We are a start-up, and ten research laboratories are waiting for our first product: a fast robot hand with three fingers and eight driven axes, on a stand for the laboratory table. They study catching and regrasping under a high-speed camera. They will throw the hand a rubber ball, hold it from several sides, then close on a bar or hook a handle. Their software needs the load at every finger joint, and one fingertip has to report where it is touched.

The hand works in short bursts in a dry, clean room. Researchers aim it by hand, and will sometimes have to replace a damaged finger themselves. It bolts to an optical table with M6 holes on a 50 mm grid. The camera looks along a line 300 mm above the table, and the finger roots must lie on it. The drives' electronics stand in our cabinet, whose cables end in D-sub connectors of 9, 25 and 37 ways (IEC 60807-3).

| Need | Target or limit |
|---|---|
| Hands a year | 10 |
| Fingers; driven axes | 3; 8 |
| Ball to catch and hold | 80 mm |
| Load held steadily at each fingertip, in any pose | 0.15 kg |
| Short closing push at each fingertip | at least 6 N |
| Quarter turn of any finger joint, start to stop | at most 0.1 s |
| Load signal | a held 0.15 kg is readable at every finger joint |
| Width of the hand with fingers side by side, without cables and stand | at most 110 mm |
| Tilt of the hand, set by hand | at least 15° each way |
| Mass with stand | at most 2.5 kg |
| Supply | 24 V |
| Parts and outside work | at most 25,000 euros a hand |

# The design

**Where the eight axes go**

1. Each finger gets two bending joints, which takes six axes. The last two swing the outer fingers round the palm. A third bending joint on two fingers would also make eight, but all three would then close the same way and could not hold a ball from several sides. With the outer fingers swung 120° the closing directions are 120° apart. At 180° they face the middle finger and close on a bar.

2. The swivel axes lie 30 mm below the finger lines, parallel to the straight fingers. The fingers stand 30 mm apart, and every bending joint covers 90° each way.

**Fitting motors into a 110 mm hand**

3. Tendons from motors in the stand would make light fingers, but they would have to cross a swivel that turns 180°. I put the motors in the hand and buy complete servo units: brushless motor, 50:1 strain wave reducer and encoder. Developing our own reducer for ten hands would not fit the cost aim.

4. A large unit is 43.4 mm long behind its mounting face. Three of them across the finger roots would take 130 mm. They therefore lie along the fingers and drive the joints through bevel gears.

5. The first link is 60 mm because the tip unit sits inside it. The yoke's bar ends 12 mm from the base axis. Then come 0.6 mm of air, 36.6 mm of actuator, and 10.8 mm from its face to the tip axis. A 45 mm fingertip brings the reach to 105 mm.

**Fast enough and strong enough**

6. The tip unit peaks at 0.245 N m. Geared 1:1 it pushes 0.245 / 0.045 = 5.4 N, which is too little. At 2:1 the joint turns at 900°/s, so a quarter turn takes 0.1 s before any time to start and stop. I use 16 and 20 teeth: 0.306 N m, 6.8 N and 1,440°/s.

7. The base gears have 16 teeth each. Torques for 0.15 kg at the fingertip, with the rated torque taken as a third of the peak:

| Axis | Worst lever | Needed | Rated | Peak |
|---|---|---|---|---|
| Tip | 45 mm | 0.07 N m | 0.10 | 0.31 |
| Base | 105 mm | 0.15 N m | 0.57 | 1.71 |
| Swivel | 135 mm, finger bent back | 0.20 N m | 0.57 | 1.71 |

The finger's own weight adds an estimated 0.07 N m at the swivel.

**A joint 21 mm wide that takes 1.71 N m**

8. At the base gears' mean radius of 5.35 mm the peak tooth force is 1.71 / 0.00535 = 320 N. Root stress is about 320 / (3.0 × 0.67 × 0.32) = 500 MPa, from face width, mean module and form factor. That calls for case-hardened 16MnCr5.

9. The joint shaft runs between two ears in 4 × 9 mm bearings. The one beside the wheel takes 320 × 14.1 / 17.5 = 258 N from the tangential force alone, and about 290 N in all. Full-complement bearings carry 340 N static, and the joints only swing. But a stalled swivel's 57 N at the fingertip puts 57 × 105 / 17.5 = 342 N on each, so its driver must get a lower torque limit before release. Shims 0.03 mm proud of the ears, under spring plates, preload the bearings and set the mesh.

10. Wheel and yoke are pressed on a six-flute spline, which has no play. The yokes are 7075 aluminium, and their necks carry the strain gauges. With the finger straight and level, the held 0.15 kg bends the base neck with 1.47 N × 100 mm. Over a section modulus of 26.7 mm³ that is 5.5 MPa, or 77 microstrain. The tip neck sees 86.

11. Each outer finger stands on a carrier, screwed to a steel hub in a 10 × 15 mm bearing. The bearing supports the finger close behind the carrier, and the actuator's shaft keeps the hub from tilting. The actuator's shaft ends deep in the boss, where no set screw can be reached from the side, so a taper collet drawn in from the front clamps it. It holds an estimated 3 N m.

12. The palm's rubber face lies 10 mm behind the base axes. A 20 mm link bent square rests on it, and this is also its homing stop.

**Leads through a joint that swings 180°**

13. The leads from each tip motor and both gauges run through the base joint's hollow shaft, bore 3 mm. On the axis they twist instead of being dragged round the joint. Silicone bushes grip them on the link, so no pull reaches a gauge. The four tactile wires of finger 1 pass outside.

14. Beside each base actuator the fine leads are soldered to a splice board. To change a finger, the palm plate comes off first (four screws from behind), an outer finger's white cable tie is cut, and the trunk's clip and sleeve are opened. Two screws then free the finger with its own branch of the loom and its plug; finger 1 has a second plug for the sheet.

**A stand to aim by hand**

15. A clevis tilts the hand 20° each way. A straight finger pushes hardest with its swivel: 1.71 / 0.03 = 57 N. When it is swung out sideways this push is vertical, 139 mm from the pivot, which makes 7.9 N m. The clamp should hold 13 N m at 5 kN, still to be tested. Both outer fingers pushing down at full power would make 15.8 N m and could slip it; the swivels' limit must keep them below 13.

16. The 124 × 174 × 10 mm base plate would weigh 1.69 kg in steel and break the mass limit. In 6061 aluminium it weighs 0.58 kg. Four clearance holes for M6 screws, at 100 × 150 mm, fit the table.

**Making ten hands**

- No moulds or castings: a part that each finger has once runs to 30 a year, and the spring plates to 120.
- Flanges, yokes, carriers, palm blocks and stand blocks: milled aluminium; the flanges at the tip joints are turned first. Both ear seats are reamed in one pass.
- Gears: turned, teeth milled, case-hardened, ground. Bores are wire-cut after hardening, which moves them by more than the fit allows.
- Joint shafts: turned 420 steel, hardened, journals ground, flutes spark-finished.
- Link tubes and fingertip covers: turned 6061.
- Palm plate, cable arm, connector panel, spring plates and retainers: laser-cut; the panel is also bent.
- Bought: actuators, bearings, shims, gauges, tactile sheet, connectors, ties and screws.

**Putting it together**

1. Bond and wire the gauges on the loose yokes. Tack each wheel to its yoke on a splined mandrel.
2. Screw each actuator to its flange, push the pinion to the shoulder and tighten its set screw.
3. Press one bearing on the shaft. Hold yoke and wheel between the ears and press the shaft through. Add the second bearing, shims and spring plates.
4. Close the link and fingertip, thread the leads and solder the splice board.
5. Build the stand and screw on the bracket. Build the palm with both swivels and fix it to the bracket.
6. Dowel and screw on the fingers, then fit the palm plate and pad. Tie the loom, plug it in, home the axes and calibrate the gauges.

**Check against the brief**

- Ten a year; three fingers, eight axes: met.
- 80 mm ball, bar and handle: to be tested. The ball's blow on the gears has to be worked out first; I need its mass and speed from you.
- 0.15 kg held: the torques above allow it; to be tested, as the supplier has yet to confirm the rated torque.
- 6 N push: 6.8 N before gear friction; to be tested.
- Quarter turn in 0.1 s: 0.05 s at the base and swivels and 0.063 s at the tip at full speed, which leaves 0.037 s to start and stop; to be tested.
- Load signal: 77 microstrain at the base and 86 at the tip with the finger level, less in steeper poses and next to none upright or swung out sideways; to be tested with the amplifiers. There the need is missed: with the hand level the weight pulls through or along the joint axes, and 1.47 N × 0 mm is no torque at either joint. The software can't tell such a weight from an empty finger. Do the laboratories need a signal there? It would take a force sensor in the fingertip, which the model lacks.
- Touch position on one fingertip: missed. The sheet of finger 1 senses only from 11.3 to 34.2 mm; its sealed rims, the dome and the strip on the back don't sense, and a flat sheet can't cover the dome. A sensor for this dome of 8.5 mm radius, the way of its wires through the tip joint and its price have still to be worked out, and the model has none. Before release I need your answer: is the sheet's band enough for the laboratories, or should we look for a domed sensor?
- Width: met, about 94 of 110 mm over the cable ties.
- Tilt: met, 20° for 15°.
- Mass: met, an estimated 0.8 + 1.45 = 2.25 kg of 2.5 kg.
- 24 V: met for the motors, with about 6.2 A steady and 19 A for 0.1 s; the sensors take 5 V and 2.5 V from the cabinet.
- Finger roots at 300 mm: met with the hand level and the fingers side by side; tilting and the swivels move them off the line, the outer ones by 60 mm at 180°. Please say if the camera allows that.
- M6 grid, D-sub sizes: met; your cables must end in sockets, to be confirmed.
- Finger change by researchers: as in 14, then homing and calibrating; to be tested.
- 25,000 euros: not costed; quotes for actuators and made parts are needed. Complete actuators, three like fingers and the absence of moulds serve it.

Weak spots still open:
- The pinions overhang the actuators' shafts. The base one puts 330 N on its shaft at peak, which the supplier has to confirm.
- The bevels keep some play after shimming.
- A stalled swivel can close the base mesh's backlash; its torque limit must prevent this too.
- The joints have no seals and the gears run dry, so this is a hand for clean rooms.
- There are no brakes: a grip may open when power is cut. If you can't allow that, the actuators need brakes.
- The life of the twisting leads is untested; a cycling test has to show it.

design.py (build123d, millimetres) builds the pieces and their assembly, and ends with product, the parts list, where each made piece names the folder of its shop programs. Its other words: bodies: what moves as one, the first standing still; joins: how the copies of a body hold; joints: a tree, each at 0 in the pose drawn; stops: copies that meet at the end of a range; couples: gears, screws, belts and cables; order: each copy with the way it comes from, and how far; show: about six seconds of the product at work; stands: false if it is held, hung or bolted down; mounted: what a wall, door or bench holds; yearly: how many are made in a year; spec: the ratings, loads, sizes and flows of such a product; drives: what moves each axis; tools: tool points with their payload; harnesses: wires and cables with their ends, holds and runs, cut to length; tolerances: datums, sizes and fits that matter, by piece. Part 1 of 3:

FILE: design.py
"""High-speed hand with three fingers and eight driven axes, on its laboratory stand."""

import math
from typing import NamedTuple

from build123d import *


# Hand and fingers have Z forward along a straight finger, Y toward its back, X along the joint axes.

# ---- Axes and pose
HEIGHT = 300  # base axes over the table
PITCH, SWIVEL_DROP = 30, 30
LINK, TIP = 60, 45
BEND_RANGE, SWIVEL_RANGE = 90, 180
SWIVEL_HOME = 2  # a carrier meets its stop this far inside the parallel position
TILT_RANGE = 20  # of the stand's clevis, each way
BASE_ANGLES, TIP_ANGLES = (31, 66, 67), (0, 0, 0)

# ---- Fits and screws
SLIP = 0.02  # clearance of pilots and spigots, off the shaft
LEAD_IN = 0.3
FLUSH = 0.1  # countersunk heads lie this far under the face
THREAD_PITCH = {1.6: 0.35, 2: 0.4, 2.5: 0.45, 3: 0.5, 4: 0.7, 5: 0.8, 10: 1.5}
SUNK_HEAD = {1.6: 2.5, 2: 3, 2.5: 5.6}
CAP_HEAD = {1.6: 3, 2: 3.8, 3: 5.5, 4: 7, 5: 8.5}
DOWEL_D, DOWEL_L, DOWEL_PRESS = 2.5, 6, 2.48
K5 = 0.005  # journals stand this much over a bearing's bore

# ---- Bending joints
EAR_W, EAR_T, EAR_NOSE = 10.7, 3, 7.3
# Size 684 without a cage, as the joints only swing. Its static rating is 340 N; a stalled base joint puts 290 N on the wheel's side
BEARING_D, JOURNAL_D, BEARING_W = 9, 4, 2.5
# A picked shim lies under each spring plate, so that the shaft has a solid stop both ways. Both stand proud of their ears, so that plates and ears
# spring and preload the bearings: 20 N at the base joint, 30 N at the tip. The one on the wheel's side sets the mesh under that preload.
# Only a stalled swivel's side load closes the mesh's backlash
SHIM_PROUD = 0.03
SHIM_D, SHIM_BORE, SHIM_T = 8.8, 7, EAR_T - BEARING_W + SHIM_PROUD
SPRING_T, SPRING_HOLE, SPRING_SCREWS = 0.5, 6, 5.9
# Wheel and yoke are pressed on a spline of six round flutes, which has no play. Without any help from friction,
# a base joint's 1.71 N m puts 125 MPa on the edges of the flanks in the wheel and 45 MPa in the yoke
FLUTES, FLUTE_R, FLUTE_ROOT, SPLINE_PRESS = 6, 1.6, 4.1, 0.015
SHAFT_BORE, WINDOW_D = 3, 2.9  # the way of the leads, its edges tumbled round
BASE_MODULE, TIP_MODULE, PRESSURE_ANGLE = 0.8, 0.55, 20
BACKLASH = 0.03
TIP_LAND = 0.15

# ---- Root flange
FRAME, FRAME_CORNER, FRAME_FRONT, FRAME_BACK, FRAME_OPENING = 21, 3.7, -11, -16, 14.6
TAB_W, TAB_END, TAB_T, TAB_ROW, TAB_SCREWS = 18, -20, 3.3, -15, 5.2
PILOT_D, PILOT_H, PILOT_SEAT, BOLT_SQUARE = 17, 2.3, 2.5, 14.7  # face of the large actuator

# ---- First link
TUBE_D, TUBE_BORE, TUBE_FROM, TUBE_TO = 20, 18, 7.5, 50.5
RING_FROM, RING_FLOOR, RING_TO, RING_OPENING = 37.5, 49.2, 51.3, 7
RING_SCREWS, NOSE_SCREWS = (40, 46.5), 5.1
NOTCH_W, NOTCH_FLOOR, NOTCH_ANGLE = 3.2, 7.2, 60  # passes the tip gauge's leads
LEAD_WAY = (-4.6, 3.2)  # a groove in the yoke's bar for the base gauge's lead
OUTLET = (7.5, 5.6, 10)  # all leads leave the tube here through a bush, on the wheel's side
LAND_BORE, LAND_FROM, LAND_TO = 16, 26.2, 31  # wall for the strip's screw
TUBE_SENSOR_HOLES = (12, 29, 46)

# ---- Fingertip
COVER_D, COVER_FROM = 17, 8
COVER_SEAT_D, COVER_SEAT_TO, COVER_BORE, COVER_BORE_TO = 13.8, 24, 13.5, 38.5
COVER_SENSOR_HOLES = (12.5, 32)
SHEET_T, SHEET_FROM, SHEET_TO = 0.6, 10.5, 35
HEM_W, HEM_T = 0.8, 0.3  # the sheet's films are sealed together along both rims

# ---- Strips on the backs of the links
STRIP_W, STRIP_EDGE, CHANNEL_W, CHANNEL_X, CHANNEL_ROOF = 8, 0.4, 1.6, 2.4, 0.8

# ---- Palm
PALM_T, PAD_T = 2, 0.5
PALM_FRONT = -TUBE_D / 2 - PAD_T  # a link that is bent square lies on the pad
PALM_H, PALM_STRAIGHT, PALM_W = 32, 64, 87
PALM_SCREWS = [(x, y) for x in (-9.5, 9.5) for y in (-24, -38)]  # from behind, beside the bracket
BLOCK_W, BLOCK_TOP, BLOCK_STEP = 24, -11, -20.3
WING_TOP, WING_H, WING_FRONT, WING_FILLET = -15.6, 3.4, -17, 5.5  # the centre block's wings stop the carriers, under the cable stay
PLATE_W, PLATE_H, PLATE_FRONT, PLATE_BACK = 83, 23, -25.5, -30.5
BOSS_BACK, BOSS_CORNER = -42, 5
SPINE_SCREWS, SPINE_DOWELS = (-23.5, -36.5), (-8, 8)
CARRIER_D, CARRIER_BACK, CARRIER_CORNER = 22, -21, 0.5
HUB_D, HUB_T, HUB_SPIGOT, HUB_CIRCLE, HUB_END, HUB_NOSE = 20, 3.4, 7, 14, -38.1, -18
SUPPORT_D, SUPPORT_BORE, SUPPORT_W = 15, 10, 4  # 6700ZZ, tight on the hub between a shoulder and a snap ring
SUPPORT_SEAT = SUPPORT_W + 0.1  # H7, closed by the retainer; its depth leaves room for the collet's draw
HUB_NECK, JOURNAL_BACK = 9.9, PLATE_FRONT - SUPPORT_W  # the bearing passes freely over the hub's neck
SNAP_GROOVE, SNAP_D, SNAP_T, SNAP_GAP = 9.5, 12.1, 1, 2  # snap ring SW10
RETAINER_T, RETAINER_BORE, RETAINER_SCREWS = 0.8, 13.6, [(-13, 0), (9.8, -9.8), (9.8, 9.8)]
# A taper collet clamps each hub on its actuator's shaft. Its class 12.9 screw, at 1.4 N m, draws it in with 2.3 kN,
# so that it holds 3 N m and 1.2 kN by friction alone. Flats in its bore and on its stem clock the hub
COLLET_D, COLLET_ANGLE, COLLET_BODY, COLLET_GRIP = 8, 6, 6.3, 7.5
COLLET_STEP, COLLET_END, SLIT_W, SLIT_L = -27, -19, 0.4, 9

# ---- Bracket and stand
BRACKET_W, BRACKET_BACK = 14, -42
FOOT_TOP, FOOT_T, FOOT_FRONT, FOOT_BACK = -73, 4, -22, -50.5
FOOT_SCREWS = [(x, z) for z in (-25.5, -47) for x in (-4, 4)]
PIVOT_Y, PIVOT_Z, PIVOT_D = -91.5, -34, 12
HEAD_D, HEAD_L, HEAD_CHAMFER = 31, 16, 1.8
CHEEK_T, CHEEK_W, POST_W = 8, 24, 20
BASE_W, BASE_L, BASE_T, BASE_NOSE, TABLE_GRID = 124, 174, 10, 37, 50
BASE_TOP = BASE_T - HEIGHT
POST_TOP = PIVOT_Y - HEAD_D / 2
# The head block's sole clears the post; its corners land there at the ends of the tilt
HEAD_SOLE = PIVOT_Y - (HEAD_D - POST_W * math.sin(math.radians(TILT_RANGE))) / 2 / math.cos(math.radians(TILT_RANGE))
CHEEK_SCREWS = (BASE_TOP + 20, BASE_TOP + 80)
POST_SCREWS = (PIVOT_Z - 5, PIVOT_Z + 5)

# ---- What holds the wiring
TIE_W, TIE_T, TIE_Z, BUNDLE_ANGLE = 2.5, 0.7, -36, 205
# Beside each base actuator the finger's fine leads meet the loom on a splice board: a plated hole for each end, in linked pairs
SPLICE_L, SPLICE_W, SPLICE_T, SPLICE_Z = 17.5, 5.4, 0.8, -41.75
SPLICE_ROWS, SPLICE_PITCH, SPLICE_COLUMNS = 13, 1.27, (0.55, 1.65)
WRAP_D, WRAP_T = 6, 0.3  # the black tape over it
WRAP_FRONT, WRAP_REAR = (2.8, -28, -31), (4.2, -56, -52)  # its necks, which grip the bundles: bore, end, root
NOSE_ANGLE, NOSE_AT, NOSE_R = 170, 11.5, 2  # cable nose of the large encoder cap
STAY_W, STAY_T = 4.4, 3
STAY_WAY = [(-18.5, -12.6), (-52, -12.6), (-68, -7), (-74, -7)]  # z and y
EYE_D, EYE_Z, EYE_W = 6, -72, 3.6  # the white tie at the stay's end
TRUNK_D, CLIP_W, CLIP_T, CLIP_ARM = 9, 9, 1, 10.5
ARM_T, ARM_W, ARM_Y, ARM_END, CLIP_LEAN = 3, 12, -50, -76, 20
ARM_SCREWS = (-33.2, -39.3)
# The panel stands on two gussets, each with a foot; 120 N at the top 37-way plug puts 15 MPa in a gusset and 100 MPa in its foot
PANEL_X, PANEL_Z, PANEL_W, PANEL_H, PANEL_T = 30, -98, 82, 94, 2
PANEL_SILL, GUSSET_TOP, GUSSET_W, PANEL_FOOT = 6, 12, 31, 14
PANEL_SCREWS = [(x, s * (PANEL_W / 2 + 5.5)) for s in (-1, 1) for x in (10.5, 26.5)]
DSUB = {9: (16.9, 25, 30.8), 25: (39, 47, 53), 37: (55.4, 63.5, 69.3)}  # IEC 60807-3: inside of the male shell, holes, flange
DSUB_H, DSUB_R, DSUB_ANGLE = 8.4, 2.6, 80
FEMALE_SHELL, MALE_SHELL, DSUB_BODY, CUT_OUT = -0.25, 0.4, 1.2, 1.6  # how far each lies outside that
COUPLERS = {"swivels": (25, 20, 0), "finger 3": (37, 36, 0), "finger 2": (37, 52, 0), "finger 1": (37, 68, 0), "tactile": (9, 84, 0)}  # ways, y, z


class Drilling(NamedTuple):
    """A hole from its mouth inward. kind: drill, ream or tap; sink: diameter of its countersink; recess: diameter and depth of its counterbore."""
    at: tuple
    along: tuple
    d: float
    depth: float
    kind: str = "drill"
    sink: float = 0
    blind: bool = False
    recess: tuple = (0, 0)

    @property
    def core(self):
        if self.kind == "ream":
            return round(self.d - 0.2, 1)
        return round(self.d - THREAD_PITCH[self.d], 2) if self.kind == "tap" else self.d

    @property
    def core_depth(self):
        return self.depth + (2 * THREAD_PITCH[self.d] if self.kind == "tap" else 0.6 * (self.kind == "ream"))


class Bevel(NamedTuple):
    """A straight bevel gear with its cone's apex at the origin; front, back and hub_end are measured from there along -Z."""
    module: float
    teeth: int
    mate: int
    front: float
    back: float
    hub_d: float
    hub_end: float

    @property
    def cone(self):
        return self.module * math.hypot(self.teeth, self.mate) / 2

    @property
    def angle(self):
        return math.atan2(self.teeth, self.mate)

    def heel(self, rise):
        """Radius and z on the back cone, rise over the pitch circle."""
        return self.module * self.teeth / 2 + rise * math.cos(self.angle), -self.module * self.mate / 2 + rise * math.sin(self.angle)

    def half_gap(self, rise):
        """Half the width of a tooth gap there: the involute of the equivalent spur gear, and a fillet at the root."""
        pitch_r, pressure, half = self.cone * math.tan(self.angle), math.radians(PRESSURE_ANGLE), 0
        for _ in range(4):
            roll = math.acos(min(1, pitch_r * math.cos(pressure) / math.hypot(pitch_r + rise, half)))
            turn = (math.pi * self.module + BACKLASH) / (4 * pitch_r) - (math.tan(pressure) - pressure) + (math.tan(roll) - roll)
            half = (pitch_r + rise) * math.tan(turn)
        return half - min(0, rise + 0.7 * self.module) ** 2


class Knuckle(NamedTuple):
    """A bending joint and the yoke that it turns; gap is from the finger's line to an ear."""
    gap: float
    pinion: Bevel
    wheel: Bevel
    set_d: float
    set_z: float
    seat_d: float
    boss_d: float
    boss_w: float
    neck_t: float
    yoke_d: float
    yoke_t: float
    bar_from: float
    bar_to: float
    fork_to: float
    fork_gap: float
    screws: tuple

    @property
    def collar_d(self):
        return self.wheel.hub_d


class Actuator(NamedTuple):
    """Motor, strain wave reducer and encoder."""
    d: float
    gear_end: float
    barrel_end: float
    plate_end: float
    length: float
    pilot: float
    shaft_d: float
    shaft_end: float
    flat: float
    bearing: tuple
    cup_d: float
    spline_d: float
    spline_end: float
    magnet_d: float
    spindle: tuple

    @property
    def bore_flat(self):
        return self.flat + SLIP / 2


SHOULDER = 0.2  # an actuator's shaft has a shoulder this far out of its case, on which the pinion's hub seats
# Each pinion is overhung on its actuator's shaft; at the base the mesh loads that shaft with 110 N at rated torque and 330 N at the peak.
# Its set screw is of class 45H. Tightened to 0.9 N m at the base and 0.15 N m at the tip, it keeps the pinion from rocking on the flat
SET_LENGTH = {2: 2, 3: 4}
BASE = Knuckle(gap=7.5, pinion=Bevel(BASE_MODULE, 16, 16, 4.3, 7.3, 11, -FRAME_BACK - PILOT_H - SHOULDER), wheel=Bevel(BASE_MODULE, 16, 16, 4.3, 7.3, 6.8, 7.5), set_d=3, set_z=-9.5, seat_d=5.2,
               boss_d=8, boss_w=6.4, neck_t=5, yoke_d=TUBE_BORE - SLIP, yoke_t=8, bar_from=TUBE_FROM, bar_to=12, fork_to=25, fork_gap=13.6, screws=(10, 17.5))
END = Knuckle(gap=5.5, pinion=Bevel(TIP_MODULE, 16, 20, 3.6, 6, 6.6, LINK - RING_FLOOR - SHOULDER), wheel=Bevel(TIP_MODULE, 20, 16, 2.9, 5.25, 6, 5.5), set_d=2, set_z=-7.1, seat_d=4.8,
              boss_d=6.8, boss_w=3.6, neck_t=4, yoke_d=COVER_SEAT_D - SLIP, yoke_t=7, bar_from=COVER_FROM, bar_to=11, fork_to=23, fork_gap=9.6, screws=(14, 20.5))
# An output shaft runs in a preloaded pair of 30 degree angular contact bearings without cages, back to back. Each has 24 balls of 1.588 and a static
# rating of 840 N in the large unit, 16 of 1 and 200 N in the small one; at peak torque the mesh puts 510 N and 140 N on the front one
LARGE = Actuator(d=20, gear_end=11.5, barrel_end=33.5, plate_end=35, length=43.4, pilot=PILOT_H, shaft_d=5, shaft_end=11.3, flat=2,
                 bearing=(10, 15, 3), cup_d=13.2, spline_d=17, spline_end=11.5, magnet_d=8.4, spindle=(2, 6, 2.5))
SMALL = Actuator(d=13, gear_end=15, barrel_end=29, plate_end=30, length=36.6, pilot=0, shaft_d=3, shaft_end=7, flat=1.2,
                 bearing=(4, 7, 2.5), cup_d=8.2, spline_d=11, spline_end=15, magnet_d=5, spindle=(1.5, 4, 2))
SMALL_NOSE, SMALL_BAND_D = 12, 14
RATIO = 50


class Strip(NamedTuple):
    seat_d: float
    top: float
    start: float
    end: float
    screws: tuple


LINK_STRIP = Strip(TUBE_D, 12.1, 11, 48, (27.5,))
TIP_STRIP = Strip(COVER_D, 10.8, SHEET_FROM, SHEET_TO, (13.5, 22.75, 32))

# ---- Holes
FORWARD, BACKWARD, UP, DOWN = (0, 0, 1), (0, 0, -1), (0, 1, 0), (0, -1, 0)
SIDES = (-1, 1)
CORNERS = [(a * BOLT_SQUARE / 2, b * BOLT_SQUARE / 2) for a in SIDES for b in SIDES]
HUB_SPOTS = [(a * HUB_CIRCLE / math.sqrt(8), b * HUB_CIRCLE / math.sqrt(8)) for a in SIDES for b in SIDES]
PALM_BACK, HUB_BACK, FOOT_SOLE = PALM_FRONT - PALM_T, CARRIER_BACK - HUB_T, FOOT_TOP - FOOT_T
CARRIER_T = FRAME_BACK - CARRIER_BACK


def sunk(at, along, d, depth):
    """Clearance hole for a countersunk screw of size d."""
    return Drilling(at, along, round(d * 1.1, 1), depth, sink=SUNK_HEAD[d] + 2 * FLUSH)


def tapped(at, along, d, depth, blind=False):
    return Drilling(at, along, d, depth, "tap", blind=blind)


def reamed(at, along, d, depth, blind=False):
    return Drilling(at, along, d, depth, "ream", d + 2 * LEAD_IN, blind)


def ear_seat(joint, z):
    return reamed((joint.gap + EAR_T, 0, z), (-1, 0, 0), BEARING_D, 2 * (joint.gap + EAR_T))


def ear_taps(joint, z):
    return [tapped((s * (joint.gap + EAR_T), 0, z + k * SPRING_SCREWS), (-s, 0, 0), 1.6, EAR_T) for s in SIDES for k in SIDES]


def yoke_taps(joint):
    r = joint.yoke_d / 2
    return [tapped((s * r, 0, z), (-s, 0, 0), 2, 3 if z < joint.bar_to else r - joint.fork_gap / 2, z < joint.bar_to) for s in SIDES for z in joint.screws]


def shaft_entry(joint, at, along, depth):
    """The pilot hole of a splined bore, with its lead-in."""
    return Drilling(at, along, round(FLUTE_ROOT - 0.1, 1), depth, sink=joint.seat_d + 2 * LEAD_IN)


def yoke_entry(joint):
    return shaft_entry(joint, (-joint.boss_w / 2, 0, 0), (1, 0, 0), joint.boss_w / 2 + joint.wheel.front)


def set_tap(joint):
    return tapped((joint.pinion.hub_d / 2, 0, joint.set_z), (-1, 0, 0), joint.set_d, joint.pinion.hub_d / 2 - 1)


def tab_seat(depth):
    """Two tapped holes and the dowel's hole that take a root flange."""
    return [*(tapped((s * TAB_SCREWS, TAB_ROW, FRAME_BACK), BACKWARD, 2.5, depth) for s in SIDES), reamed((0, TAB_ROW, FRAME_BACK), BACKWARD, DOWEL_PRESS, depth)]


FRAME_HOLES = [Drilling((x, y, FRAME_FRONT), BACKWARD, 2.2, FRAME_FRONT - FRAME_BACK) for x, y in CORNERS]
TAB_HOLES = [sunk((s * TAB_SCREWS, TAB_ROW, FRAME_BACK + TAB_T), BACKWARD, 2.5, TAB_T) for s in SIDES]
TAB_DOWEL = reamed((0, TAB_ROW, FRAME_BACK), FORWARD, DOWEL_D, TAB_T)
TUBE_REAR_HOLES, TUBE_FRONT_HOLES = ([sunk((s * TUBE_D / 2, 0, z), (-s, 0, 0), 2, 1.5) for s in SIDES for z in row] for row in (BASE.screws, RING_SCREWS))
TUBE_TAPS = [tapped((0, s * TUBE_D / 2, z), (0, -s, 0), 1.6, 2.2) for s, row in ((1, LINK_STRIP.screws), (-1, TUBE_SENSOR_HOLES)) for z in row]
TUBE_OUTLET = Drilling((TUBE_D / 2, *OUTLET[1:]), (-1, 0, 0), SHAFT_BORE, 5)
RING_TAPS = [tapped((s * TUBE_BORE / 2, 0, z), (-s, 0, 0), 2, 2.7) for s in SIDES for z in RING_SCREWS]
NOSE_HOLES = [Drilling((0, s * NOSE_SCREWS, RING_TO), BACKWARD, 1.8, RING_TO - RING_FLOOR) for s in SIDES]
COVER_HOLES = [sunk((s * COVER_D / 2, 0, z), (-s, 0, 0), 2, 2) for s in SIDES for z in END.screws]
COVER_TAPS = [tapped((0, COVER_D / 2, z), DOWN, 1.6, 2) for z in TIP_STRIP.screws]
COVER_PORTS = [Drilling((0, -COVER_D / 2, z), UP, 1.8, 2) for z in COVER_SENSOR_HOLES]
PALM_TAPS = [tapped((x, y, PALM_BACK), FORWARD, 2, PALM_T) for x, y in PALM_SCREWS]
PALM_HOLES = [Drilling((x, y, PLATE_BACK), FORWARD, 2.2, PLATE_FRONT - PLATE_BACK, recess=(4, 3.45)) for x, y in PALM_SCREWS]
BLOCK_DOWELS = [reamed((x, -SWIVEL_DROP - 1, PLATE_FRONT), FORWARD, DOWEL_D, 4, True) for x in SPINE_DOWELS]
BLOCK_HOLES = [*tab_seat(FRAME_BACK - PLATE_FRONT), *(Drilling((x, y, PALM_BACK), BACKWARD, 2.4, PALM_BACK - PLATE_FRONT) for x, y in PALM_SCREWS),
               *(tapped((0, y, PLATE_FRONT), FORWARD, 4, PALM_BACK - PLATE_FRONT) for y in SPINE_SCREWS), *BLOCK_DOWELS]
BOSS_HOLES = {s: [Drilling((s * PITCH + x, y - SWIVEL_DROP, PLATE_FRONT), BACKWARD, 2.2, PLATE_FRONT - BOSS_BACK, recess=(4, 4.5)) for x, y in CORNERS] for s in SIDES}
RETAINER_HOLES = [Drilling((x, y, PLATE_FRONT + RETAINER_T), BACKWARD, 1.8, RETAINER_T) for x, y in RETAINER_SCREWS]
RETAINER_TAPS = [tapped((s * (PITCH + x), y - SWIVEL_DROP, PLATE_FRONT), BACKWARD, 1.6, PLATE_FRONT - PLATE_BACK) for s in SIDES for x, y in RETAINER_SCREWS]
PLATE_HOLES = [*BOSS_HOLES[-1], *BOSS_HOLES[1], *(Drilling((0, y, PLATE_FRONT), BACKWARD, 4.5, PLATE_FRONT - PLATE_BACK) for y in SPINE_SCREWS),
               reamed((0, -SWIVEL_DROP, PLATE_FRONT), BACKWARD, DOWEL_D, PLATE_FRONT - PLATE_BACK),
               *(reamed(hole.at, BACKWARD, DOWEL_PRESS, PLATE_FRONT - PLATE_BACK) for hole in BLOCK_DOWELS), *PALM_HOLES, *RETAINER_TAPS]
CARRIER_SCREWS = [sunk((x, y - SWIVEL_DROP, FRAME_BACK), BACKWARD, 2.5, CARRIER_T) for x, y in HUB_SPOTS]
CARRIER_HOLES = [*CARRIER_SCREWS, *tab_seat(CARRIER_T), reamed((0, -SWIVEL_DROP, FRAME_BACK), BACKWARD, HUB_SPIGOT, CARRIER_T),
                 reamed((0, -SWIVEL_DROP - HUB_CIRCLE / 2, FRAME_BACK), BACKWARD, DOWEL_D, CARRIER_T)]
STAY_X = -TAB_W / 2 - STAY_T / 2
STAY_TAP = tapped((-TAB_W / 2, *STAY_WAY[0][::-1]), (1, 0, 0), 1.6, 3.6, True)
STAY_HOLE = Drilling((STAY_X - STAY_T / 2, *STAY_TAP.at[1:]), (1, 0, 0), 1.8, STAY_T)
COLLET_TAP = tapped((0, 0, COLLET_END), BACKWARD, 3, 7.5, True)
HUB_HOLES = [*(tapped((x, y, CARRIER_BACK), BACKWARD, 2.5, HUB_T) for x, y in HUB_SPOTS), reamed((0, -HUB_CIRCLE / 2, CARRIER_BACK), BACKWARD, DOWEL_PRESS, HUB_T)]
SPINE_HOLES = [Drilling((0, y, BRACKET_BACK), FORWARD, 4.5, PLATE_BACK - BRACKET_BACK) for y in SPINE_SCREWS]
FOOT_HOLES = [Drilling((x, FOOT_TOP, z), DOWN, 3.4, FOOT_T) for x, z in FOOT_SCREWS]
BRACKET_DOWEL = reamed((0, -SWIVEL_DROP, PLATE_BACK), BACKWARD, DOWEL_PRESS, 4, True)
BRACKET_TAPS = [tapped((BRACKET_W / 2, ARM_Y, z), (-1, 0, 0), 3, 8, True) for z in ARM_SCREWS]
ARM_HOLES = [Drilling((BRACKET_W / 2 + ARM_T, ARM_Y, z), (-1, 0, 0), 3.4, ARM_T) for z in ARM_SCREWS]
ARM_TAP = tapped((BRACKET_W / 2, ARM_Y, ARM_END), (1, 0, 0), 3, ARM_T)
HEAD_TAPS = [tapped((x, FOOT_SOLE, z), DOWN, 3, 7, True) for x, z in FOOT_SCREWS]
HEAD_BORE = reamed((BRACKET_W / 2, PIVOT_Y, PIVOT_Z), (-1, 0, 0), PIVOT_D, BRACKET_W)
CHEEK_BORE = reamed((CHEEK_T, PIVOT_Y, 0), (-1, 0, 0), PIVOT_D, CHEEK_T)
CHEEK_HOLES = [Drilling((CHEEK_T, y, 4), (-1, 0, 0), 5.5, CHEEK_T, recess=(9, 5)) for y in CHEEK_SCREWS]
POST_SIDE_TAPS = [tapped((BRACKET_W / 2, h.at[1], PIVOT_Z + s * h.at[2]), (-1, 0, 0), 5, BRACKET_W) for h in CHEEK_HOLES for s in SIDES]
POST_END_TAPS = [tapped((0, BASE_TOP, z), UP, 5, 10, True) for z in POST_SCREWS]
BASE_POST_HOLES = [Drilling((0, -HEIGHT, z), UP, 5.5, BASE_T, recess=(9, 5.5)) for z in POST_SCREWS]
BASE_MIDDLE = PIVOT_Z + BASE_NOSE - BASE_L / 2
BASE_HOLES = [*BASE_POST_HOLES, *(tapped((PANEL_X + x, -HEIGHT, PANEL_Z + z), UP, 3, BASE_T) for x, z in PANEL_SCREWS),
              *(Drilling((a * TABLE_GRID, -HEIGHT, BASE_MIDDLE + b * 1.5 * TABLE_GRID), UP, 6.6, BASE_T) for a in SIDES for b in SIDES)]  # M6 optical table
PANEL_FOOT_HOLES = [Drilling((x, PANEL_T, z), DOWN, 3.4, PANEL_T) for x, z in PANEL_SCREWS]
PANEL_HOLES = [Drilling((0, y, z + s * DSUB[ways][1] / 2), (1, 0, 0), 3.2, PANEL_T) for ways, y, z in COUPLERS.values() for s in SIDES]


def strip_holes(strip):
    return [sunk((0, strip.top, z), DOWN, 1.6, 3) for z in strip.screws]


# ---- Features that many pieces share
STANDING = (Align.CENTER, Align.CENTER, Align.MIN)
SIDE_VIEW = Plane(origin=(0, 0, 0), x_dir=(0, 0, 1), z_dir=(-1, 0, 0))  # sketches in Z and Y


def drill(*holes):
    for hole in holes:
        mouth = Plane(hole.at, z_dir=hole.along)
        with Locations(mouth):
            Cylinder(hole.d / 2, hole.depth, align=STANDING, mode=Mode.SUBTRACT)
            if hole.sink:
                Cone(hole.sink / 2, hole.d / 2, (hole.sink - hole.d) / 2, align=STANDING, mode=Mode.SUBTRACT)
            if hole.recess[0]:
                Cylinder(hole.recess[0] / 2, hole.recess[1], align=STANDING, mode=Mode.SUBTRACT)
            if hole.blind:
                Cylinder(hole.core / 2, hole.core_depth, align=STANDING, mode=Mode.SUBTRACT)


def turn(profile, mode=Mode.ADD):
    """Revolves a profile of (radius, z) about Z."""
    with BuildSketch(Plane.XZ, mode=Mode.PRIVATE) as section:
        Polygon(*profile, align=None)
    revolve(section.sketch, Axis.Z, mode=mode)


def rod(d, z0, z1, at=(0, 0), mode=Mode.ADD):
    with Locations((*at, min(z0, z1))):
        Cylinder(d / 2, abs(z1 - z0), align=STANDING, mode=mode)


def hollow(d, z0, z1, at=(0, 0)):
    rod(d, z0, z1, at, Mode.SUBTRACT)


def block(xs, ys, zs, mode=Mode.ADD):
    with Locations((min(xs), min(ys), min(zs))):
        Box(*(abs(b - a) for a, b in (xs, ys, zs)), align=Align.MIN, mode=mode)


def span(width, middle=0):
    return middle - width / 2, middle + width / 2


def polar(radius, degrees):
    return radius * math.cos(math.radians(degrees)), radius * math.sin(math.radians(degrees))


def octagon(size, corner, z):
    with BuildSketch(Plane.XY.offset(z), mode=Mode.PRIVATE) as outline:
        Rectangle(size, size)
        chamfer(outline.vertices(), corner)
    return outline.sketch


def flutes(plane, grown=0):
    """What the spline lacks of a full circle; the shaft's is grown by its interference."""
    with BuildSketch(plane, mode=Mode.PRIVATE) as outline:
        with PolarLocations(FLUTE_ROOT / 2 + FLUTE_R, FLUTES):
            Circle(FLUTE_R - grown / 2)
    return outline.sketch


def spline_bore(joint, plane):
    with BuildSketch(plane, mode=Mode.PRIVATE) as outline:
        Circle(joint.seat_d / 2)
        add(flutes(Plane.XY), mode=Mode.SUBTRACT)
    return outline.sketch


def d_bore(a, start, end, angle=0):
    """The bore with one flat that fits an actuator's shaft, and its lead-in."""
    with BuildSketch(Plane.XY.offset(start).rotated((0, 0, angle)), mode=Mode.PRIVATE) as outline:
        Circle(a.shaft_d / 2)
        with Locations((a.bore_flat, 0)):
            Rectangle(a.shaft_d, a.shaft_d, align=(Align.MIN, Align.CENTER), mode=Mode.SUBTRACT)
    extrude(outline.sketch, end - start, mode=Mode.SUBTRACT)
    mouth = a.shaft_d / 2 + LEAD_IN
    turn([(0, start), (mouth, start), (0, start + mouth)], Mode.SUBTRACT)


def ears(joint, root, z):
    """Two round-nosed ears from the face at root to the joint's axis at z, bored in line."""
    for s in SIDES:
        with BuildSketch(SIDE_VIEW.offset(s * (joint.gap + EAR_T / 2)), mode=Mode.PRIVATE) as outline:
            with Locations((z + EAR_NOSE - EAR_W / 2, 0)):
                Circle(EAR_W / 2)
                Rectangle(z + EAR_NOSE - EAR_W / 2 - root, EAR_W, align=(Align.MAX, Align.CENTER))
        extrude(outline.sketch, EAR_T / 2, both=True)
    seat = ear_seat(joint, z)
    drill(seat, seat._replace(at=(-seat.at[0], 0, z), along=(1, 0, 0), depth=EAR_T), *ear_taps(joint, z))


# ---- Finger
def make_root_flange():
    with BuildPart() as flange:
        with BuildSketch(Plane.XY.offset(FRAME_BACK)) as outline:
            half = [(FRAME / 2 - FRAME_CORNER, FRAME / 2), (FRAME / 2, FRAME / 2 - FRAME_CORNER), (FRAME / 2, -FRAME / 2), (TAB_W / 2, TAB_END + 2), (TAB_W / 2 - 2, TAB_END)]
            Polygon(*half[::-1], *((-x, y) for x, y in half), align=None)
        extrude(amount=FRAME_FRONT - FRAME_BACK)
        block(span(FRAME), (TAB_END, -FRAME / 2), (FRAME_BACK + TAB_T, FRAME_FRONT), Mode.SUBTRACT)
        ears(BASE, FRAME_FRONT, 0)
        hollow(FRAME_OPENING, FRAME_BACK, FRAME_FRONT)
        drill(reamed((0, 0, FRAME_BACK), FORWARD, PILOT_D, PILOT_SEAT), *FRAME_HOLES, *TAB_HOLES, TAB_DOWEL)
    return flange.part


RING_OUTSIDE = [(TUBE_BORE / 2 - 0.5, RING_FROM), ((TUBE_BORE - SLIP) / 2, RING_FROM + 0.5), ((TUBE_BORE - SLIP) / 2, TUBE_TO), (TUBE_D / 2, TUBE_TO), (TUBE_D / 2, RING_TO)]
RING_INSIDE = [(SMALL.d / 2 + LEAD_IN, RING_FROM), (SMALL.d / 2, RING_FROM + LEAD_IN), (SMALL.d / 2, RING_FLOOR), (RING_OPENING / 2, RING_FLOOR), (RING_OPENING / 2, RING_TO)]


def make_ring_flange():
    with BuildPart() as flange:
        turn(RING_OUTSIDE + RING_INSIDE[::-1])
        ears(END, RING_TO, LINK)
        with BuildSketch(Plane.XY.offset(RING_FROM)):
            with Locations(polar(NOTCH_FLOOR + NOTCH_W, NOTCH_ANGLE)):
                SlotOverall(2 * NOTCH_W, NOTCH_W, rotation=NOTCH_ANGLE)
        extrude(amount=RING_TO - RING_FROM, mode=Mode.SUBTRACT)
        drill(*RING_TAPS, *NOSE_HOLES)
    return flange.part


def bevel_blank(gear):
    """The turned outline from the front face to the end of the hub."""
    tip_r, tip_z = gear.heel(gear.module)
    land, slope = tip_r - TIP_LAND, math.tan(gear.angle)
    return [(tip_r * gear.front / -tip_z, -gear.front), (land, tip_z * land / tip_r), (land, tip_z - TIP_LAND * slope),
            (tip_r - (gear.back + tip_z) / slope, -gear.back), (gear.hub_d / 2, -gear.back), (gear.hub_d / 2, -gear.hub_end)]


def tooth_gap(gear):
    """One gap, on +X: its outline on the back cone, drawn in toward the apex."""
    pitch_r, pitch_z = gear.heel(0)
    apex_way = Vector(-pitch_r, 0, -pitch_z)
    with BuildPart(mode=Mode.PRIVATE) as gap:
        for k in (1.1, 0.5):
            flank = [(k * gear.half_gap(f * gear.module), -k * f * gear.module) for f in (-1.25, -0.8, -0.4, 0, 0.6, 1.2)]
            other = [(-x, y) for x, y in flank]
            with BuildSketch(Plane(-k * apex_way, x_dir=(0, 1, 0), z_dir=apex_way)):
                with BuildLine():
                    Spline(*flank)
                    Spline(*other)
                    Line(flank[0], other[0])
                    Line(flank[-1], other[-1])
                make_face()
        loft(ruled=True)
    return gap.part


def bevel(gear):
    gap = tooth_gap(gear)
    turn([(0, -gear.front), *bevel_blank(gear), (0, -gear.hub_end)])
    with PolarLocations(0, gear.teeth):
        add(gap, mode=Mode.SUBTRACT)


def pinion(joint, actuator):
    with BuildPart() as gear:
        bevel(joint.pinion)
        d_bore(actuator, -joint.pinion.hub_end, 0)
        drill(set_tap(joint))
    return gear.part


def wheel(joint):
    with BuildPart() as gear:
        bevel(joint.wheel)
        drill(shaft_entry(joint, (0, 0, -joint.wheel.front), BACKWARD, joint.wheel.hub_end - joint.wheel.front))
        extrude(spline_bore(joint, Plane.XY), -joint.wheel.hub_end, mode=Mode.SUBTRACT)
    return gear.part


def make_base_pinion():
    return pinion(BASE, LARGE)


def make_tip_pinion():
    return pinion(END, SMALL)


def make_base_wheel():
    return wheel(BASE)


def make_tip_wheel():
    return wheel(END)


def shaft_outline(joint):
    """From the wheel's end: journal, spline, collar, journal."""
    end, shoulder, r = joint.gap + EAR_T, joint.gap, (JOURNAL_D + K5) / 2
    seat, collar = (joint.seat_d + SPLINE_PRESS) / 2, joint.collar_d / 2
    return [(r - 0.2, end), (r, end - LEAD_IN), (r, shoulder - 0.05), (seat, shoulder - 0.05 - LEAD_IN), (seat, -joint.boss_w / 2), (collar, -joint.boss_w / 2),
            (collar, -shoulder), (r, -shoulder), (r, LEAD_IN - end), (r - 0.2, -end)]


# The tip gauge's cores enter the tip shaft by a window in the middle of its collar, which turns with them
WINDOW_ANGLE, WINDOW_Z = 155, -(END.gap + END.boss_w / 2) / 2


def cross_shaft(joint):
    end = joint.gap + EAR_T
    with BuildPart() as shaft:
        turn([(SHAFT_BORE / 2, end), *shaft_outline(joint), (SHAFT_BORE / 2, -end)])
        extrude(flutes(Plane.XY.offset(-joint.boss_w / 2), SPLINE_PRESS), end + joint.boss_w / 2, mode=Mode.SUBTRACT)
        if joint is END:
            with BuildSketch(Plane((0, 0, WINDOW_Z), x_dir=(0, 0, 1), z_dir=(*polar(1, WINDOW_ANGLE), 0))):
                Circle(WINDOW_D / 2)
            extrude(amount=joint.collar_d, mode=Mode.SUBTRACT)
    return shaft.part


def make_base_shaft():
    return cross_shaft(BASE)


def make_tip_shaft():
    return cross_shaft(END)


def make_mesh_shim():
    with BuildPart() as shim:
        rod(SHIM_D, 0, SHIM_T)
        hollow(SHIM_BORE, 0, SHIM_T)
    return shim.part


SPRING_HOLES = [Drilling((s * SPRING_SCREWS, 0, SPRING_T), BACKWARD, 1.7, SPRING_T) for s in SIDES]


def make_spring_plate():
    with BuildPart() as plate:
        with BuildSketch():
            SlotOverall(2 * EAR_NOSE, EAR_W)
            Circle(SPRING_HOLE / 2, mode=Mode.SUBTRACT)
        extrude(amount=SPRING_T)
        drill(*SPRING_HOLES)
    return plate.part


NECK_FILLET = 1.6


def yoke(joint):
    """Ring boss with a seat for the wheel, gauged neck and a fork whose arms are rounded to the tube's or the cover's bore."""
    with BuildPart() as member:
        with BuildSketch(Plane.XY.offset(joint.bar_from)):
            Circle(joint.yoke_d / 2)
            Rectangle(joint.yoke_d, joint.yoke_t, mode=Mode.INTERSECT)
        extrude(amount=joint.fork_to - joint.bar_from)
        block(span(joint.fork_gap), span(joint.yoke_t), (joint.bar_to, joint.fork_to), Mode.SUBTRACT)
        with BuildSketch(SIDE_VIEW) as neck:
            Circle(joint.boss_d / 2)
            Rectangle(joint.bar_from, joint.neck_t, align=(Align.MIN, Align.CENTER))
            with Locations((joint.bar_from, 0)):
                Rectangle(1, 2 * joint.yoke_t, align=(Align.MIN, Align.CENTER))
            fillet([v for v in neck.vertices() if abs(abs(v.Y) - joint.neck_t / 2) < 0.01], NECK_FILLET)
            Rectangle(2 * joint.fork_to, joint.yoke_t, mode=Mode.INTERSECT)
        extrude(amount=joint.boss_w / 2, both=True)
        with BuildSketch(SIDE_VIEW):
            Circle(joint.collar_d / 2)
        extrude(amount=-joint.wheel.front)
        drill(yoke_entry(joint))
        extrude(spline_bore(joint, SIDE_VIEW), joint.boss_w, both=True, mode=Mode.SUBTRACT)
        if joint is BASE:
            with BuildSketch(Plane.XY.offset(joint.bar_from)):
                with Locations((LEAD_WAY[0], LEAD_WAY[1] + NOTCH_W / 2)):
                    SlotOverall(2 * NOTCH_W, NOTCH_W, rotation=90)
            extrude(amount=joint.bar_to - joint.bar_from, mode=Mode.SUBTRACT)
        drill(*yoke_taps(joint))
    return member.part


def make_link_yoke():
    return yoke(BASE)


def make_tip_yoke():
    return yoke(END)


TUBE_OUTSIDE = [(TUBE_D / 2 - LEAD_IN, TUBE_TO), (TUBE_D / 2, TUBE_TO - LEAD_IN), (TUBE_D / 2, TUBE_FROM + LEAD_IN), (TUBE_D / 2 - LEAD_IN, TUBE_FROM)]
TUBE_INSIDE = [(TUBE_BORE / 2 + LEAD_IN, TUBE_TO), (TUBE_BORE / 2, TUBE_TO - LEAD_IN), (TUBE_BORE / 2, LAND_TO + 1), (LAND_BORE / 2, LAND_TO),
               (LAND_BORE / 2, LAND_FROM), (TUBE_BORE / 2, LAND_FROM - 1), (TUBE_BORE / 2, TUBE_FROM + LEAD_IN), (TUBE_BORE / 2 + LEAD_IN, TUBE_FROM)]


def make_link_tube():
    with BuildPart() as tube:
        turn(TUBE_OUTSIDE + TUBE_INSIDE[::-1])
        drill(*TUBE_REAR_HOLES, *TUBE_FRONT_HOLES, *TUBE_TAPS, TUBE_OUTLET)
    return tube.part


COVER_INSIDE = [(COVER_SEAT_D / 2 + LEAD_IN, COVER_FROM), (COVER_SEAT_D / 2, COVER_FROM + LEAD_IN), (COVER_SEAT_D / 2, COVER_SEAT_TO), (COVER_BORE / 2, COVER_SEAT_TO + 0.5)]


def make_fingertip_cover():
    r = COVER_D / 2
    with BuildPart() as cover:
        with BuildSketch(Plane.XZ):
            with BuildLine():
                Polyline((0, TIP), (0, COVER_FROM), (r - LEAD_IN, COVER_FROM), (r, COVER_FROM + LEAD_IN), (r, TIP - r))
                CenterArc((0, TIP - r), r, 0, 90)
            make_face()
        revolve(axis=Axis.Z)
        turn([(0, COVER_FROM), *COVER_INSIDE, (COVER_BORE / 2, COVER_BORE_TO), (0, COVER_BORE_TO + 0.3 * COVER_BORE)], Mode.SUBTRACT)
        drill(*COVER_HOLES, *COVER_TAPS, *COVER_PORTS)
    return cover.part


def back_strip(strip):
    """A saddle on the back of a link, with two channels for sensor wires."""
    foot = math.sqrt((strip.seat_d / 2) ** 2 - (STRIP_W / 2 - STRIP_EDGE) ** 2)  # each lip ends in a flat land
    with BuildPart() as saddle:
        block(span(STRIP_W), (foot, strip.top), (strip.start, strip.end))
        chamfer(saddle.edges().filter_by(Axis.Z).group_by(Axis.Y)[-1], STRIP_EDGE)
        hollow(strip.seat_d, strip.start, strip.end)
        for s in SIDES:
            block(span(CHANNEL_W, s * CHANNEL_X), (0, strip.top - CHANNEL_ROOF), (strip.start, strip.end), Mode.SUBTRACT)
        drill(*strip_holes(strip))
    return saddle.part


def make_link_strip():
    return back_strip(LINK_STRIP)


def make_tip_strip():
    return back_strip(TIP_STRIP)


def make_tactile_sheet():
    """Wrapped round the closed fingertip on peelable tape; its four wires leave the rear edge."""
    with BuildPart() as sheet:
        rod(COVER_D + 2 * HEM_T, SHEET_FROM, SHEET_TO)
        rod(COVER_D + 2 * SHEET_T, SHEET_FROM + HEM_W, SHEET_TO - HEM_W)
        hollow(COVER_D, SHEET_FROM, SHEET_TO)
        block(span(STRIP_W + 0.4), (0, COVER_D), (SHEET_FROM, SHEET_TO), Mode.SUBTRACT)
    return sheet.part


GAUGE_L, GAUGE_W, GAUGE_T, GAUGE_Z = 2, 3, 0.15, 4.85
RIBBON_W, RIBBON_T = 0.8, 0.08


def make_strain_gauge(joint):
    """A half bridge: one grid on the neck's back and one on its palm side, each with a ribbon to the solder tabs on the side face."""
    x, y = -joint.boss_w / 2, joint.neck_t / 2
    with BuildPart() as gauge:
        block((x - RIBBON_T, 0), span(2 * (y + RIBBON_T)), span(RIBBON_W))
        block(span(GAUGE_W), span(2 * (y + GAUGE_T)), span(GAUGE_L))
        block((x - GAUGE_T, x), span(GAUGE_W), span(GAUGE_L))
        block(span(joint.boss_w), span(joint.neck_t), span(GAUGE_L), Mode.SUBTRACT)
    return gauge.part


# ---- Palm
def palm_outline(z):
    with BuildSketch(Plane((0, -SWIVEL_DROP, z)), mode=Mode.PRIVATE) as outline:
        x, y = PALM_STRAIGHT / 2, PALM_H / 2
        with BuildLine():
            for s in SIDES:
                ThreePointArc((s * x, -s * y), (s * PALM_W / 2, 0), (s * x, s * y))
                Line((s * x, s * y), (-s * x, s * y))
        make_face()
        fillet(outline.vertices().group_by(Axis.Y)[-1], 10)
    return outline.sketch


def make_palm_plate():
    with BuildPart() as plate:
        extrude(palm_outline(PALM_BACK), PALM_T, dir=FORWARD)
        drill(*PALM_TAPS)
    return plate.part


def make_palm_pad():
    with BuildPart() as pad:
        extrude(palm_outline(PALM_FRONT), PAD_T, dir=FORWARD)
    return pad.part


def wing_end(y):
    """Where a carrier's side lies at its stop."""
    lean = math.radians(SWIVEL_HOME)
    return PITCH - TAB_W / 2 / math.cos(lean) - (y + SWIVEL_DROP) * math.tan(lean), y


def make_centre_block():
    with BuildPart() as centre:
        with BuildSketch(Plane.XY.offset(PLATE_FRONT)) as outline:
            side, crown, (x, y) = BLOCK_W / 2, TAB_W / 2 + 1, wing_end(WING_TOP - WING_H)
            half = [(side, -SWIVEL_DROP - PLATE_H / 2), (side, y + side - x), (x, y), wing_end(WING_TOP), (crown + BLOCK_TOP - WING_TOP, WING_TOP), (crown, BLOCK_TOP)]
            Polygon(*half, *((-x, y) for x, y in half[::-1]), align=None)
            rows = outline.vertices().group_by(Axis.Y)
            fillet(rows[1] + rows[3].sort_by(Axis.X)[1:3], WING_FILLET)
        extrude(amount=FRAME_BACK - PLATE_FRONT)
        for s in SIDES:
            block((s * side, s * PITCH), (-SWIVEL_DROP, BLOCK_TOP), (WING_FRONT, FRAME_BACK), Mode.SUBTRACT)
        block(span(BLOCK_W), (-SWIVEL_DROP - PLATE_H / 2, BLOCK_STEP), (FRAME_BACK, PALM_BACK))
        drill(*BLOCK_HOLES)
    return centre.part


BOSS_BORE = 13.5


def make_rear_plate():
    with BuildPart() as plate:
        with BuildSketch(Plane((0, -SWIVEL_DROP, PLATE_BACK))):
            RectangleRounded(PLATE_W, PLATE_H, 1)
        extrude(amount=PLATE_FRONT - PLATE_BACK)
        for s in SIDES:
            at = (s * PITCH, -SWIVEL_DROP)
            extrude(Pos(at) * octagon(PLATE_H, BOSS_CORNER, BOSS_BACK), PLATE_BACK - BOSS_BACK)
            hollow(BOSS_BORE, BOSS_BACK, PLATE_FRONT, at)
            drill(reamed((*at, PLATE_FRONT), BACKWARD, SUPPORT_D, SUPPORT_SEAT), reamed((*at, BOSS_BACK), FORWARD, PILOT_D, PILOT_SEAT))
        drill(*PLATE_HOLES)
    return plate.part


def make_bearing_retainer():
    """It closes the seat over the swivel bearing's outer ring; its screws stand outside the hub's flange."""
    r = PLATE_H / 2
    with BuildPart() as retainer:
        with BuildSketch(Plane.XY.offset(PLATE_FRONT)) as outline:
            Rectangle(r, PLATE_H, align=(Align.MIN, Align.CENTER))
            fillet(outline.vertices().group_by(Axis.X)[-1], 1)
            add(teardrop(r, -RETAINER_SCREWS[0][0], 2.5), rotation=180)
            Circle(RETAINER_BORE / 2, mode=Mode.SUBTRACT)
        extrude(amount=RETAINER_T, dir=FORWARD)
        drill(*RETAINER_HOLES)
    return retainer.part


CARRIER_FILLET = 3.5


def make_carrier():
    with BuildPart() as carrier:
        with BuildSketch(Plane((0, -SWIVEL_DROP, CARRIER_BACK))) as outline:
            Circle(CARRIER_D / 2)
            Rectangle(TAB_W, SWIVEL_DROP + BLOCK_TOP, align=(Align.CENTER, Align.MIN))
            fillet(outline.vertices().group_by(Axis.Y)[-2], CARRIER_FILLET)
            fillet(outline.vertices().group_by(Axis.Y)[-1], CARRIER_CORNER)
        extrude(amount=CARRIER_T)
        drill(*CARRIER_HOLES, STAY_TAP)
    return carrier.part


HUB_JOURNAL, HUB_FLAT = SUPPORT_BORE + K5, -90
HUB_REAR = [(HUB_NECK / 2 - LEAD_IN, HUB_END), (HUB_NECK / 2, HUB_END + 0.6), (HUB_NECK / 2, JOURNAL_BACK - 0.6), (HUB_JOURNAL / 2, JOURNAL_BACK), (HUB_JOURNAL / 2, PLATE_FRONT),
            (5.6, PLATE_FRONT), (5.6, HUB_BACK), (HUB_D / 2 - LEAD_IN, HUB_BACK), (HUB_D / 2, HUB_BACK + LEAD_IN), (HUB_D / 2, CARRIER_BACK)]
HUB_FRONT = [(HUB_SPIGOT / 2 - 0.5, HUB_NOSE), ((HUB_SPIGOT - SLIP) / 2, HUB_NOSE - 0.5), ((HUB_SPIGOT - SLIP) / 2, CARRIER_BACK)]
SNAP_BACK = JOURNAL_BACK - SNAP_T - 0.05


def taper(d):
    """Radius and z where the collet's cone is d across."""
    return d / 2, HUB_END + (COLLET_D - d) / 2 / math.tan(math.radians(COLLET_ANGLE))


HUB_BORE, HUB_FLOOR = COLLET_BODY + 0.1, COLLET_STEP + 1
HUB_INSIDE = [taper(COLLET_D), taper(HUB_BORE), (HUB_BORE / 2, HUB_FLOOR)]
STEM_D, CHIP_ROOM_D, CHIP_ROOM_END = LARGE.shaft_d - 2 * SLIP, 3.9, HUB_END + SLIT_L + 0.3
COLLET_OUTSIDE = [(STEM_D / 2 - LEAD_IN, COLLET_END), (STEM_D / 2, COLLET_END - LEAD_IN), (STEM_D / 2, COLLET_STEP), (COLLET_BODY / 2, COLLET_STEP), taper(COLLET_BODY), taper(COLLET_D)]

def make_swivel_hub():
    with BuildPart() as hub:
        turn([*HUB_REAR, *HUB_FRONT[::-1], (0, HUB_NOSE), (0, HUB_FLOOR), *HUB_INSIDE[::-1]])
        turn([(SNAP_GROOVE / 2, SNAP_BACK), (SNAP_D / 2, SNAP_BACK), (SNAP_D / 2, JOURNAL_BACK), (SNAP_GROOVE / 2, JOURNAL_BACK)], Mode.SUBTRACT)
        d_bore(LARGE, HUB_FLOOR, HUB_NOSE, HUB_FLAT)
        drill(*HUB_HOLES)
    return hub.part


def make_hub_collet():
    """Four jaws, one of them on the shaft's flat, and a stem that takes the screw."""
    with BuildPart() as collet:
        turn([(0, COLLET_END), *COLLET_OUTSIDE, (0, HUB_END)])
        d_bore(LARGE, HUB_END, HUB_END + COLLET_GRIP)
        turn([(0, HUB_END), (CHIP_ROOM_D / 2, HUB_END), (CHIP_ROOM_D / 2, CHIP_ROOM_END), (0, CHIP_ROOM_END + 0.3 * CHIP_ROOM_D)], Mode.SUBTRACT)
        hollow(COLLET_TAP.core, HUB_END, COLLET_END)
        drill(COLLET_TAP)
        block((LARGE.flat - SLIP / 2, COLLET_D), span(COLLET_D), (COLLET_STEP, COLLET_END), Mode.SUBTRACT)
        with BuildSketch(Plane.XY.offset(HUB_END)):
            for s in SIDES:
                Rectangle(2 * COLLET_D, SLIT_W, rotation=45 * s)
        extrude(amount=SLIT_L, mode=Mode.SUBTRACT)
    return collet.part


# ---- Bracket and stand
def make_bracket():
    with BuildPart() as bracket:
        with BuildSketch(SIDE_VIEW) as outline:
            top = PLATE_H / 2 - SWIVEL_DROP
            Polygon((FOOT_BACK, FOOT_SOLE), (FOOT_FRONT, FOOT_SOLE), (FOOT_FRONT, FOOT_TOP), (PLATE_BACK, FOOT_TOP), (PLATE_BACK, top), (BRACKET_BACK, top),
                    (BRACKET_BACK, FOOT_TOP), (FOOT_BACK, FOOT_TOP), align=None)
            fillet(outline.vertices().group_by(Axis.Y)[1].sort_by(Axis.X)[1:3], 2.1)
        extrude(amount=BRACKET_W / 2, both=True)
        drill(*SPINE_HOLES, *FOOT_HOLES, BRACKET_DOWEL, *BRACKET_TAPS)
    return bracket.part


def make_cable_arm():
    with BuildPart() as arm:
        with BuildSketch(SIDE_VIEW.offset(-BRACKET_W / 2)):
            with Locations(((ARM_SCREWS[0] + ARM_END) / 2, ARM_Y)):
                SlotCenterToCenter(ARM_SCREWS[0] - ARM_END, ARM_W)
        extrude(amount=-ARM_T)
        drill(*ARM_HOLES, ARM_TAP)
    return arm.part


def make_cable_stay():
    """It lies flat on the carrier's side; its square end butts on the root flange, so that it can't turn on its screw."""
    with BuildPart() as stay:
        with BuildSketch(SIDE_VIEW.offset(-STAY_X)):
            with BuildLine(mode=Mode.PRIVATE) as middle:
                FilletPolyline(*STAY_WAY, radius=12)
            SlotArc(middle.wire(), STAY_W)
            with Locations(STAY_WAY[0]):
                Rectangle(FRAME_BACK - STAY_WAY[0][0], STAY_W, align=(Align.MIN, Align.CENTER))
            with Locations((EYE_Z - EYE_W / 2 - 2, STAY_WAY[-1][1] - 1)):
                RectangleRounded(3.5, STAY_W + 2, 1)  # a hook that keeps the tie on
        extrude(amount=STAY_T / 2, both=True)
        drill(STAY_HOLE)
    return stay.part


def make_head_block():
    with BuildPart() as head:
        with BuildSketch(SIDE_VIEW):
            rear, front = span(POST_W, PIVOT_Z)
            Polygon((rear, HEAD_SOLE), (front, HEAD_SOLE), (FOOT_FRONT, PIVOT_Y), (FOOT_FRONT, FOOT_SOLE), (FOOT_BACK, FOOT_SOLE), (FOOT_BACK, PIVOT_Y), align=None)
        extrude(amount=BRACKET_W / 2, both=True)
        drill(HEAD_BORE, *HEAD_TAPS)
    return head.part


def make_post():
    with BuildPart() as post:
        block(span(BRACKET_W), (BASE_TOP, POST_TOP), span(POST_W, PIVOT_Z))
        drill(*POST_SIDE_TAPS, *POST_END_TAPS)
    return post.part


def make_cheek():
    with BuildPart() as cheek:
        with BuildSketch(SIDE_VIEW) as outline:
            with Locations((0, PIVOT_Y)):
                Circle(HEAD_D / 2)
                Rectangle(CHEEK_W, PIVOT_Y - BASE_TOP, align=(Align.CENTER, Align.MAX))
            fillet(outline.vertices().group_by(Axis.Y)[1], 8)
        extrude(amount=-CHEEK_T)
        drill(CHEEK_BORE, *CHEEK_HOLES)
    return cheek.part


CLEVIS_W = BRACKET_W + 2 * CHEEK_T
BOLT_THREAD = (CLEVIS_W + 1, CLEVIS_W + 12)
BOLT_M, BOLT_RELIEF_D, BOLT_RELIEF_W = 10, 7.7, 4
BOLT_STEP = BOLT_THREAD[0] - BOLT_RELIEF_W
BOLT_SHANK = [(BOLT_M / 2 - 1, BOLT_THREAD[1]), (BOLT_M / 2, BOLT_THREAD[1] - 1), (BOLT_M / 2, BOLT_STEP), (PIVOT_D / 2 - SLIP, BOLT_STEP - 1), (PIVOT_D / 2 - SLIP, 0)]
TOMMY_HOLE = Drilling((0, -HEAD_D / 2, -HEAD_L / 2), UP, 5, 8, blind=True)  # for the bar that tightens bolt and nut
HEAD_OUTLINE = [(HEAD_D / 2 - 0.5, 0), (HEAD_D / 2, -0.5), (HEAD_D / 2, HEAD_CHAMFER - HEAD_L), (HEAD_D / 2 - HEAD_CHAMFER, -HEAD_L)]


def make_clevis_bolt():
    with BuildPart() as bolt:
        turn([(0, BOLT_THREAD[1]), *BOLT_SHANK, *HEAD_OUTLINE, (0, -HEAD_L)])
        with BuildSketch(Plane.XZ):
            with Locations((BOLT_RELIEF_D / 2, BOLT_THREAD[0])):
                Rectangle(2, BOLT_RELIEF_W, align=(Align.MIN, Align.MAX))
        revolve(axis=Axis.Z, mode=Mode.SUBTRACT)
        drill(TOMMY_HOLE)
    return bolt.part


def make_clevis_nut():
    with BuildPart() as nut:
        turn([(BOLT_M / 2, 0), *HEAD_OUTLINE, (BOLT_M / 2, -HEAD_L)])
        drill(TOMMY_HOLE)
    return nut.part


def make_base_plate():
    with BuildPart() as plate:
        with BuildSketch(Plane((0, -HEIGHT, BASE_MIDDLE), x_dir=(1, 0, 0), z_dir=UP)):
            RectangleRounded(BASE_W, BASE_L, 8)
        extrude(amount=BASE_T)
        drill(*BASE_HOLES)
    return plate.part


def d_shell(plane, ways, grown=0):
    """The D outline, whose standard width is taken over its rounded corners."""
    r = DSUB_R + grown
    corner = r / math.tan(math.radians(DSUB_ANGLE / 2)) - r
    with BuildSketch(plane, mode=Mode.PRIVATE) as outline:
        Trapezoid(DSUB[ways][0] + 2 * (grown + corner), DSUB_H + 2 * grown, DSUB_ANGLE, rotation=180)
        fillet(outline.vertices(), r)
    return outline.sketch


def make_connector_panel():
    half, t = PANEL_W / 2, PANEL_T
    with BuildPart() as panel:
        with BuildSketch(Plane.XZ.offset(-PANEL_SILL)):
            RectangleRounded(2 * GUSSET_W, PANEL_W, 2 * t, align=(Align.MIN, Align.CENTER))
            with Locations((t, 0)):
                RectangleRounded(2 * GUSSET_W, PANEL_W - 2 * t, t, align=(Align.MIN, Align.CENTER), mode=Mode.SUBTRACT)
        extrude(amount=PANEL_SILL - PANEL_H)
        with BuildSketch() as gusset:
            Polygon((0, 0), (GUSSET_W, 0), (GUSSET_W, PANEL_FOOT), (GUSSET_TOP, PANEL_H), (0, PANEL_H), align=None)
            fillet(gusset.vertices().sort_by_distance((GUSSET_TOP, PANEL_H, 0))[0], t)
        extrude(amount=PANEL_W, both=True, mode=Mode.INTERSECT)
        for s in SIDES:
            with BuildSketch(SIDE_VIEW.offset(-PANEL_SILL)) as foot:
                heel, toe = s * (half - t), s * (half - t + PANEL_FOOT)
                Polygon(*[(heel, 0), (toe, 0), (toe, t), (s * half, t), (s * half, PANEL_SILL), (heel, PANEL_SILL)][::s], align=None)
                fillet(foot.vertices().sort_by_distance((s * half, t, 0))[0], t)
                fillet(foot.vertices().sort_by_distance((heel, 0, 0))[0], 2 * t)
            extrude(amount=PANEL_SILL - GUSSET_W)
        toes = panel.edges().filter_by(Axis.Y).group_by(Axis.Z)
        fillet(toes[0] + toes[-1], t)
        for ways, y, z in COUPLERS.values():
            extrude(d_shell(SIDE_VIEW.shift_origin((0, y, z)), ways, CUT_OUT), -PANEL_T, mode=Mode.SUBTRACT)
        drill(*PANEL_FOOT_HOLES, *PANEL_HOLES)
    return panel.part


# ---- Actuators, bought as units
GAP = 0.05  # between parts that turn
WALL = 1
BACK_PLATE, SEAM, CASE_SCREW_D, CASE_SCREW_H = 2.5, 0.25, 3, 1.5  # the large gear housing's back plate and the heads of its four screws
RACE_GAP, RACE_LIP = 0.4, 0.5  # the housing's rib between the output bearings; the shaft's collar before them stands as high


def race_back(a, k):
    """Rear face of the first or second output bearing."""
    return a.pilot - k * (a.bearing[2] + RACE_GAP)


def cup_bottom(a):
    return race_back(a, 2) - 0.6


def stack(a):
    """Rear and front end of the stator's laminations."""
    return -a.barrel_end + 3.4, -a.gear_end - a.spindle[2] - 1.9
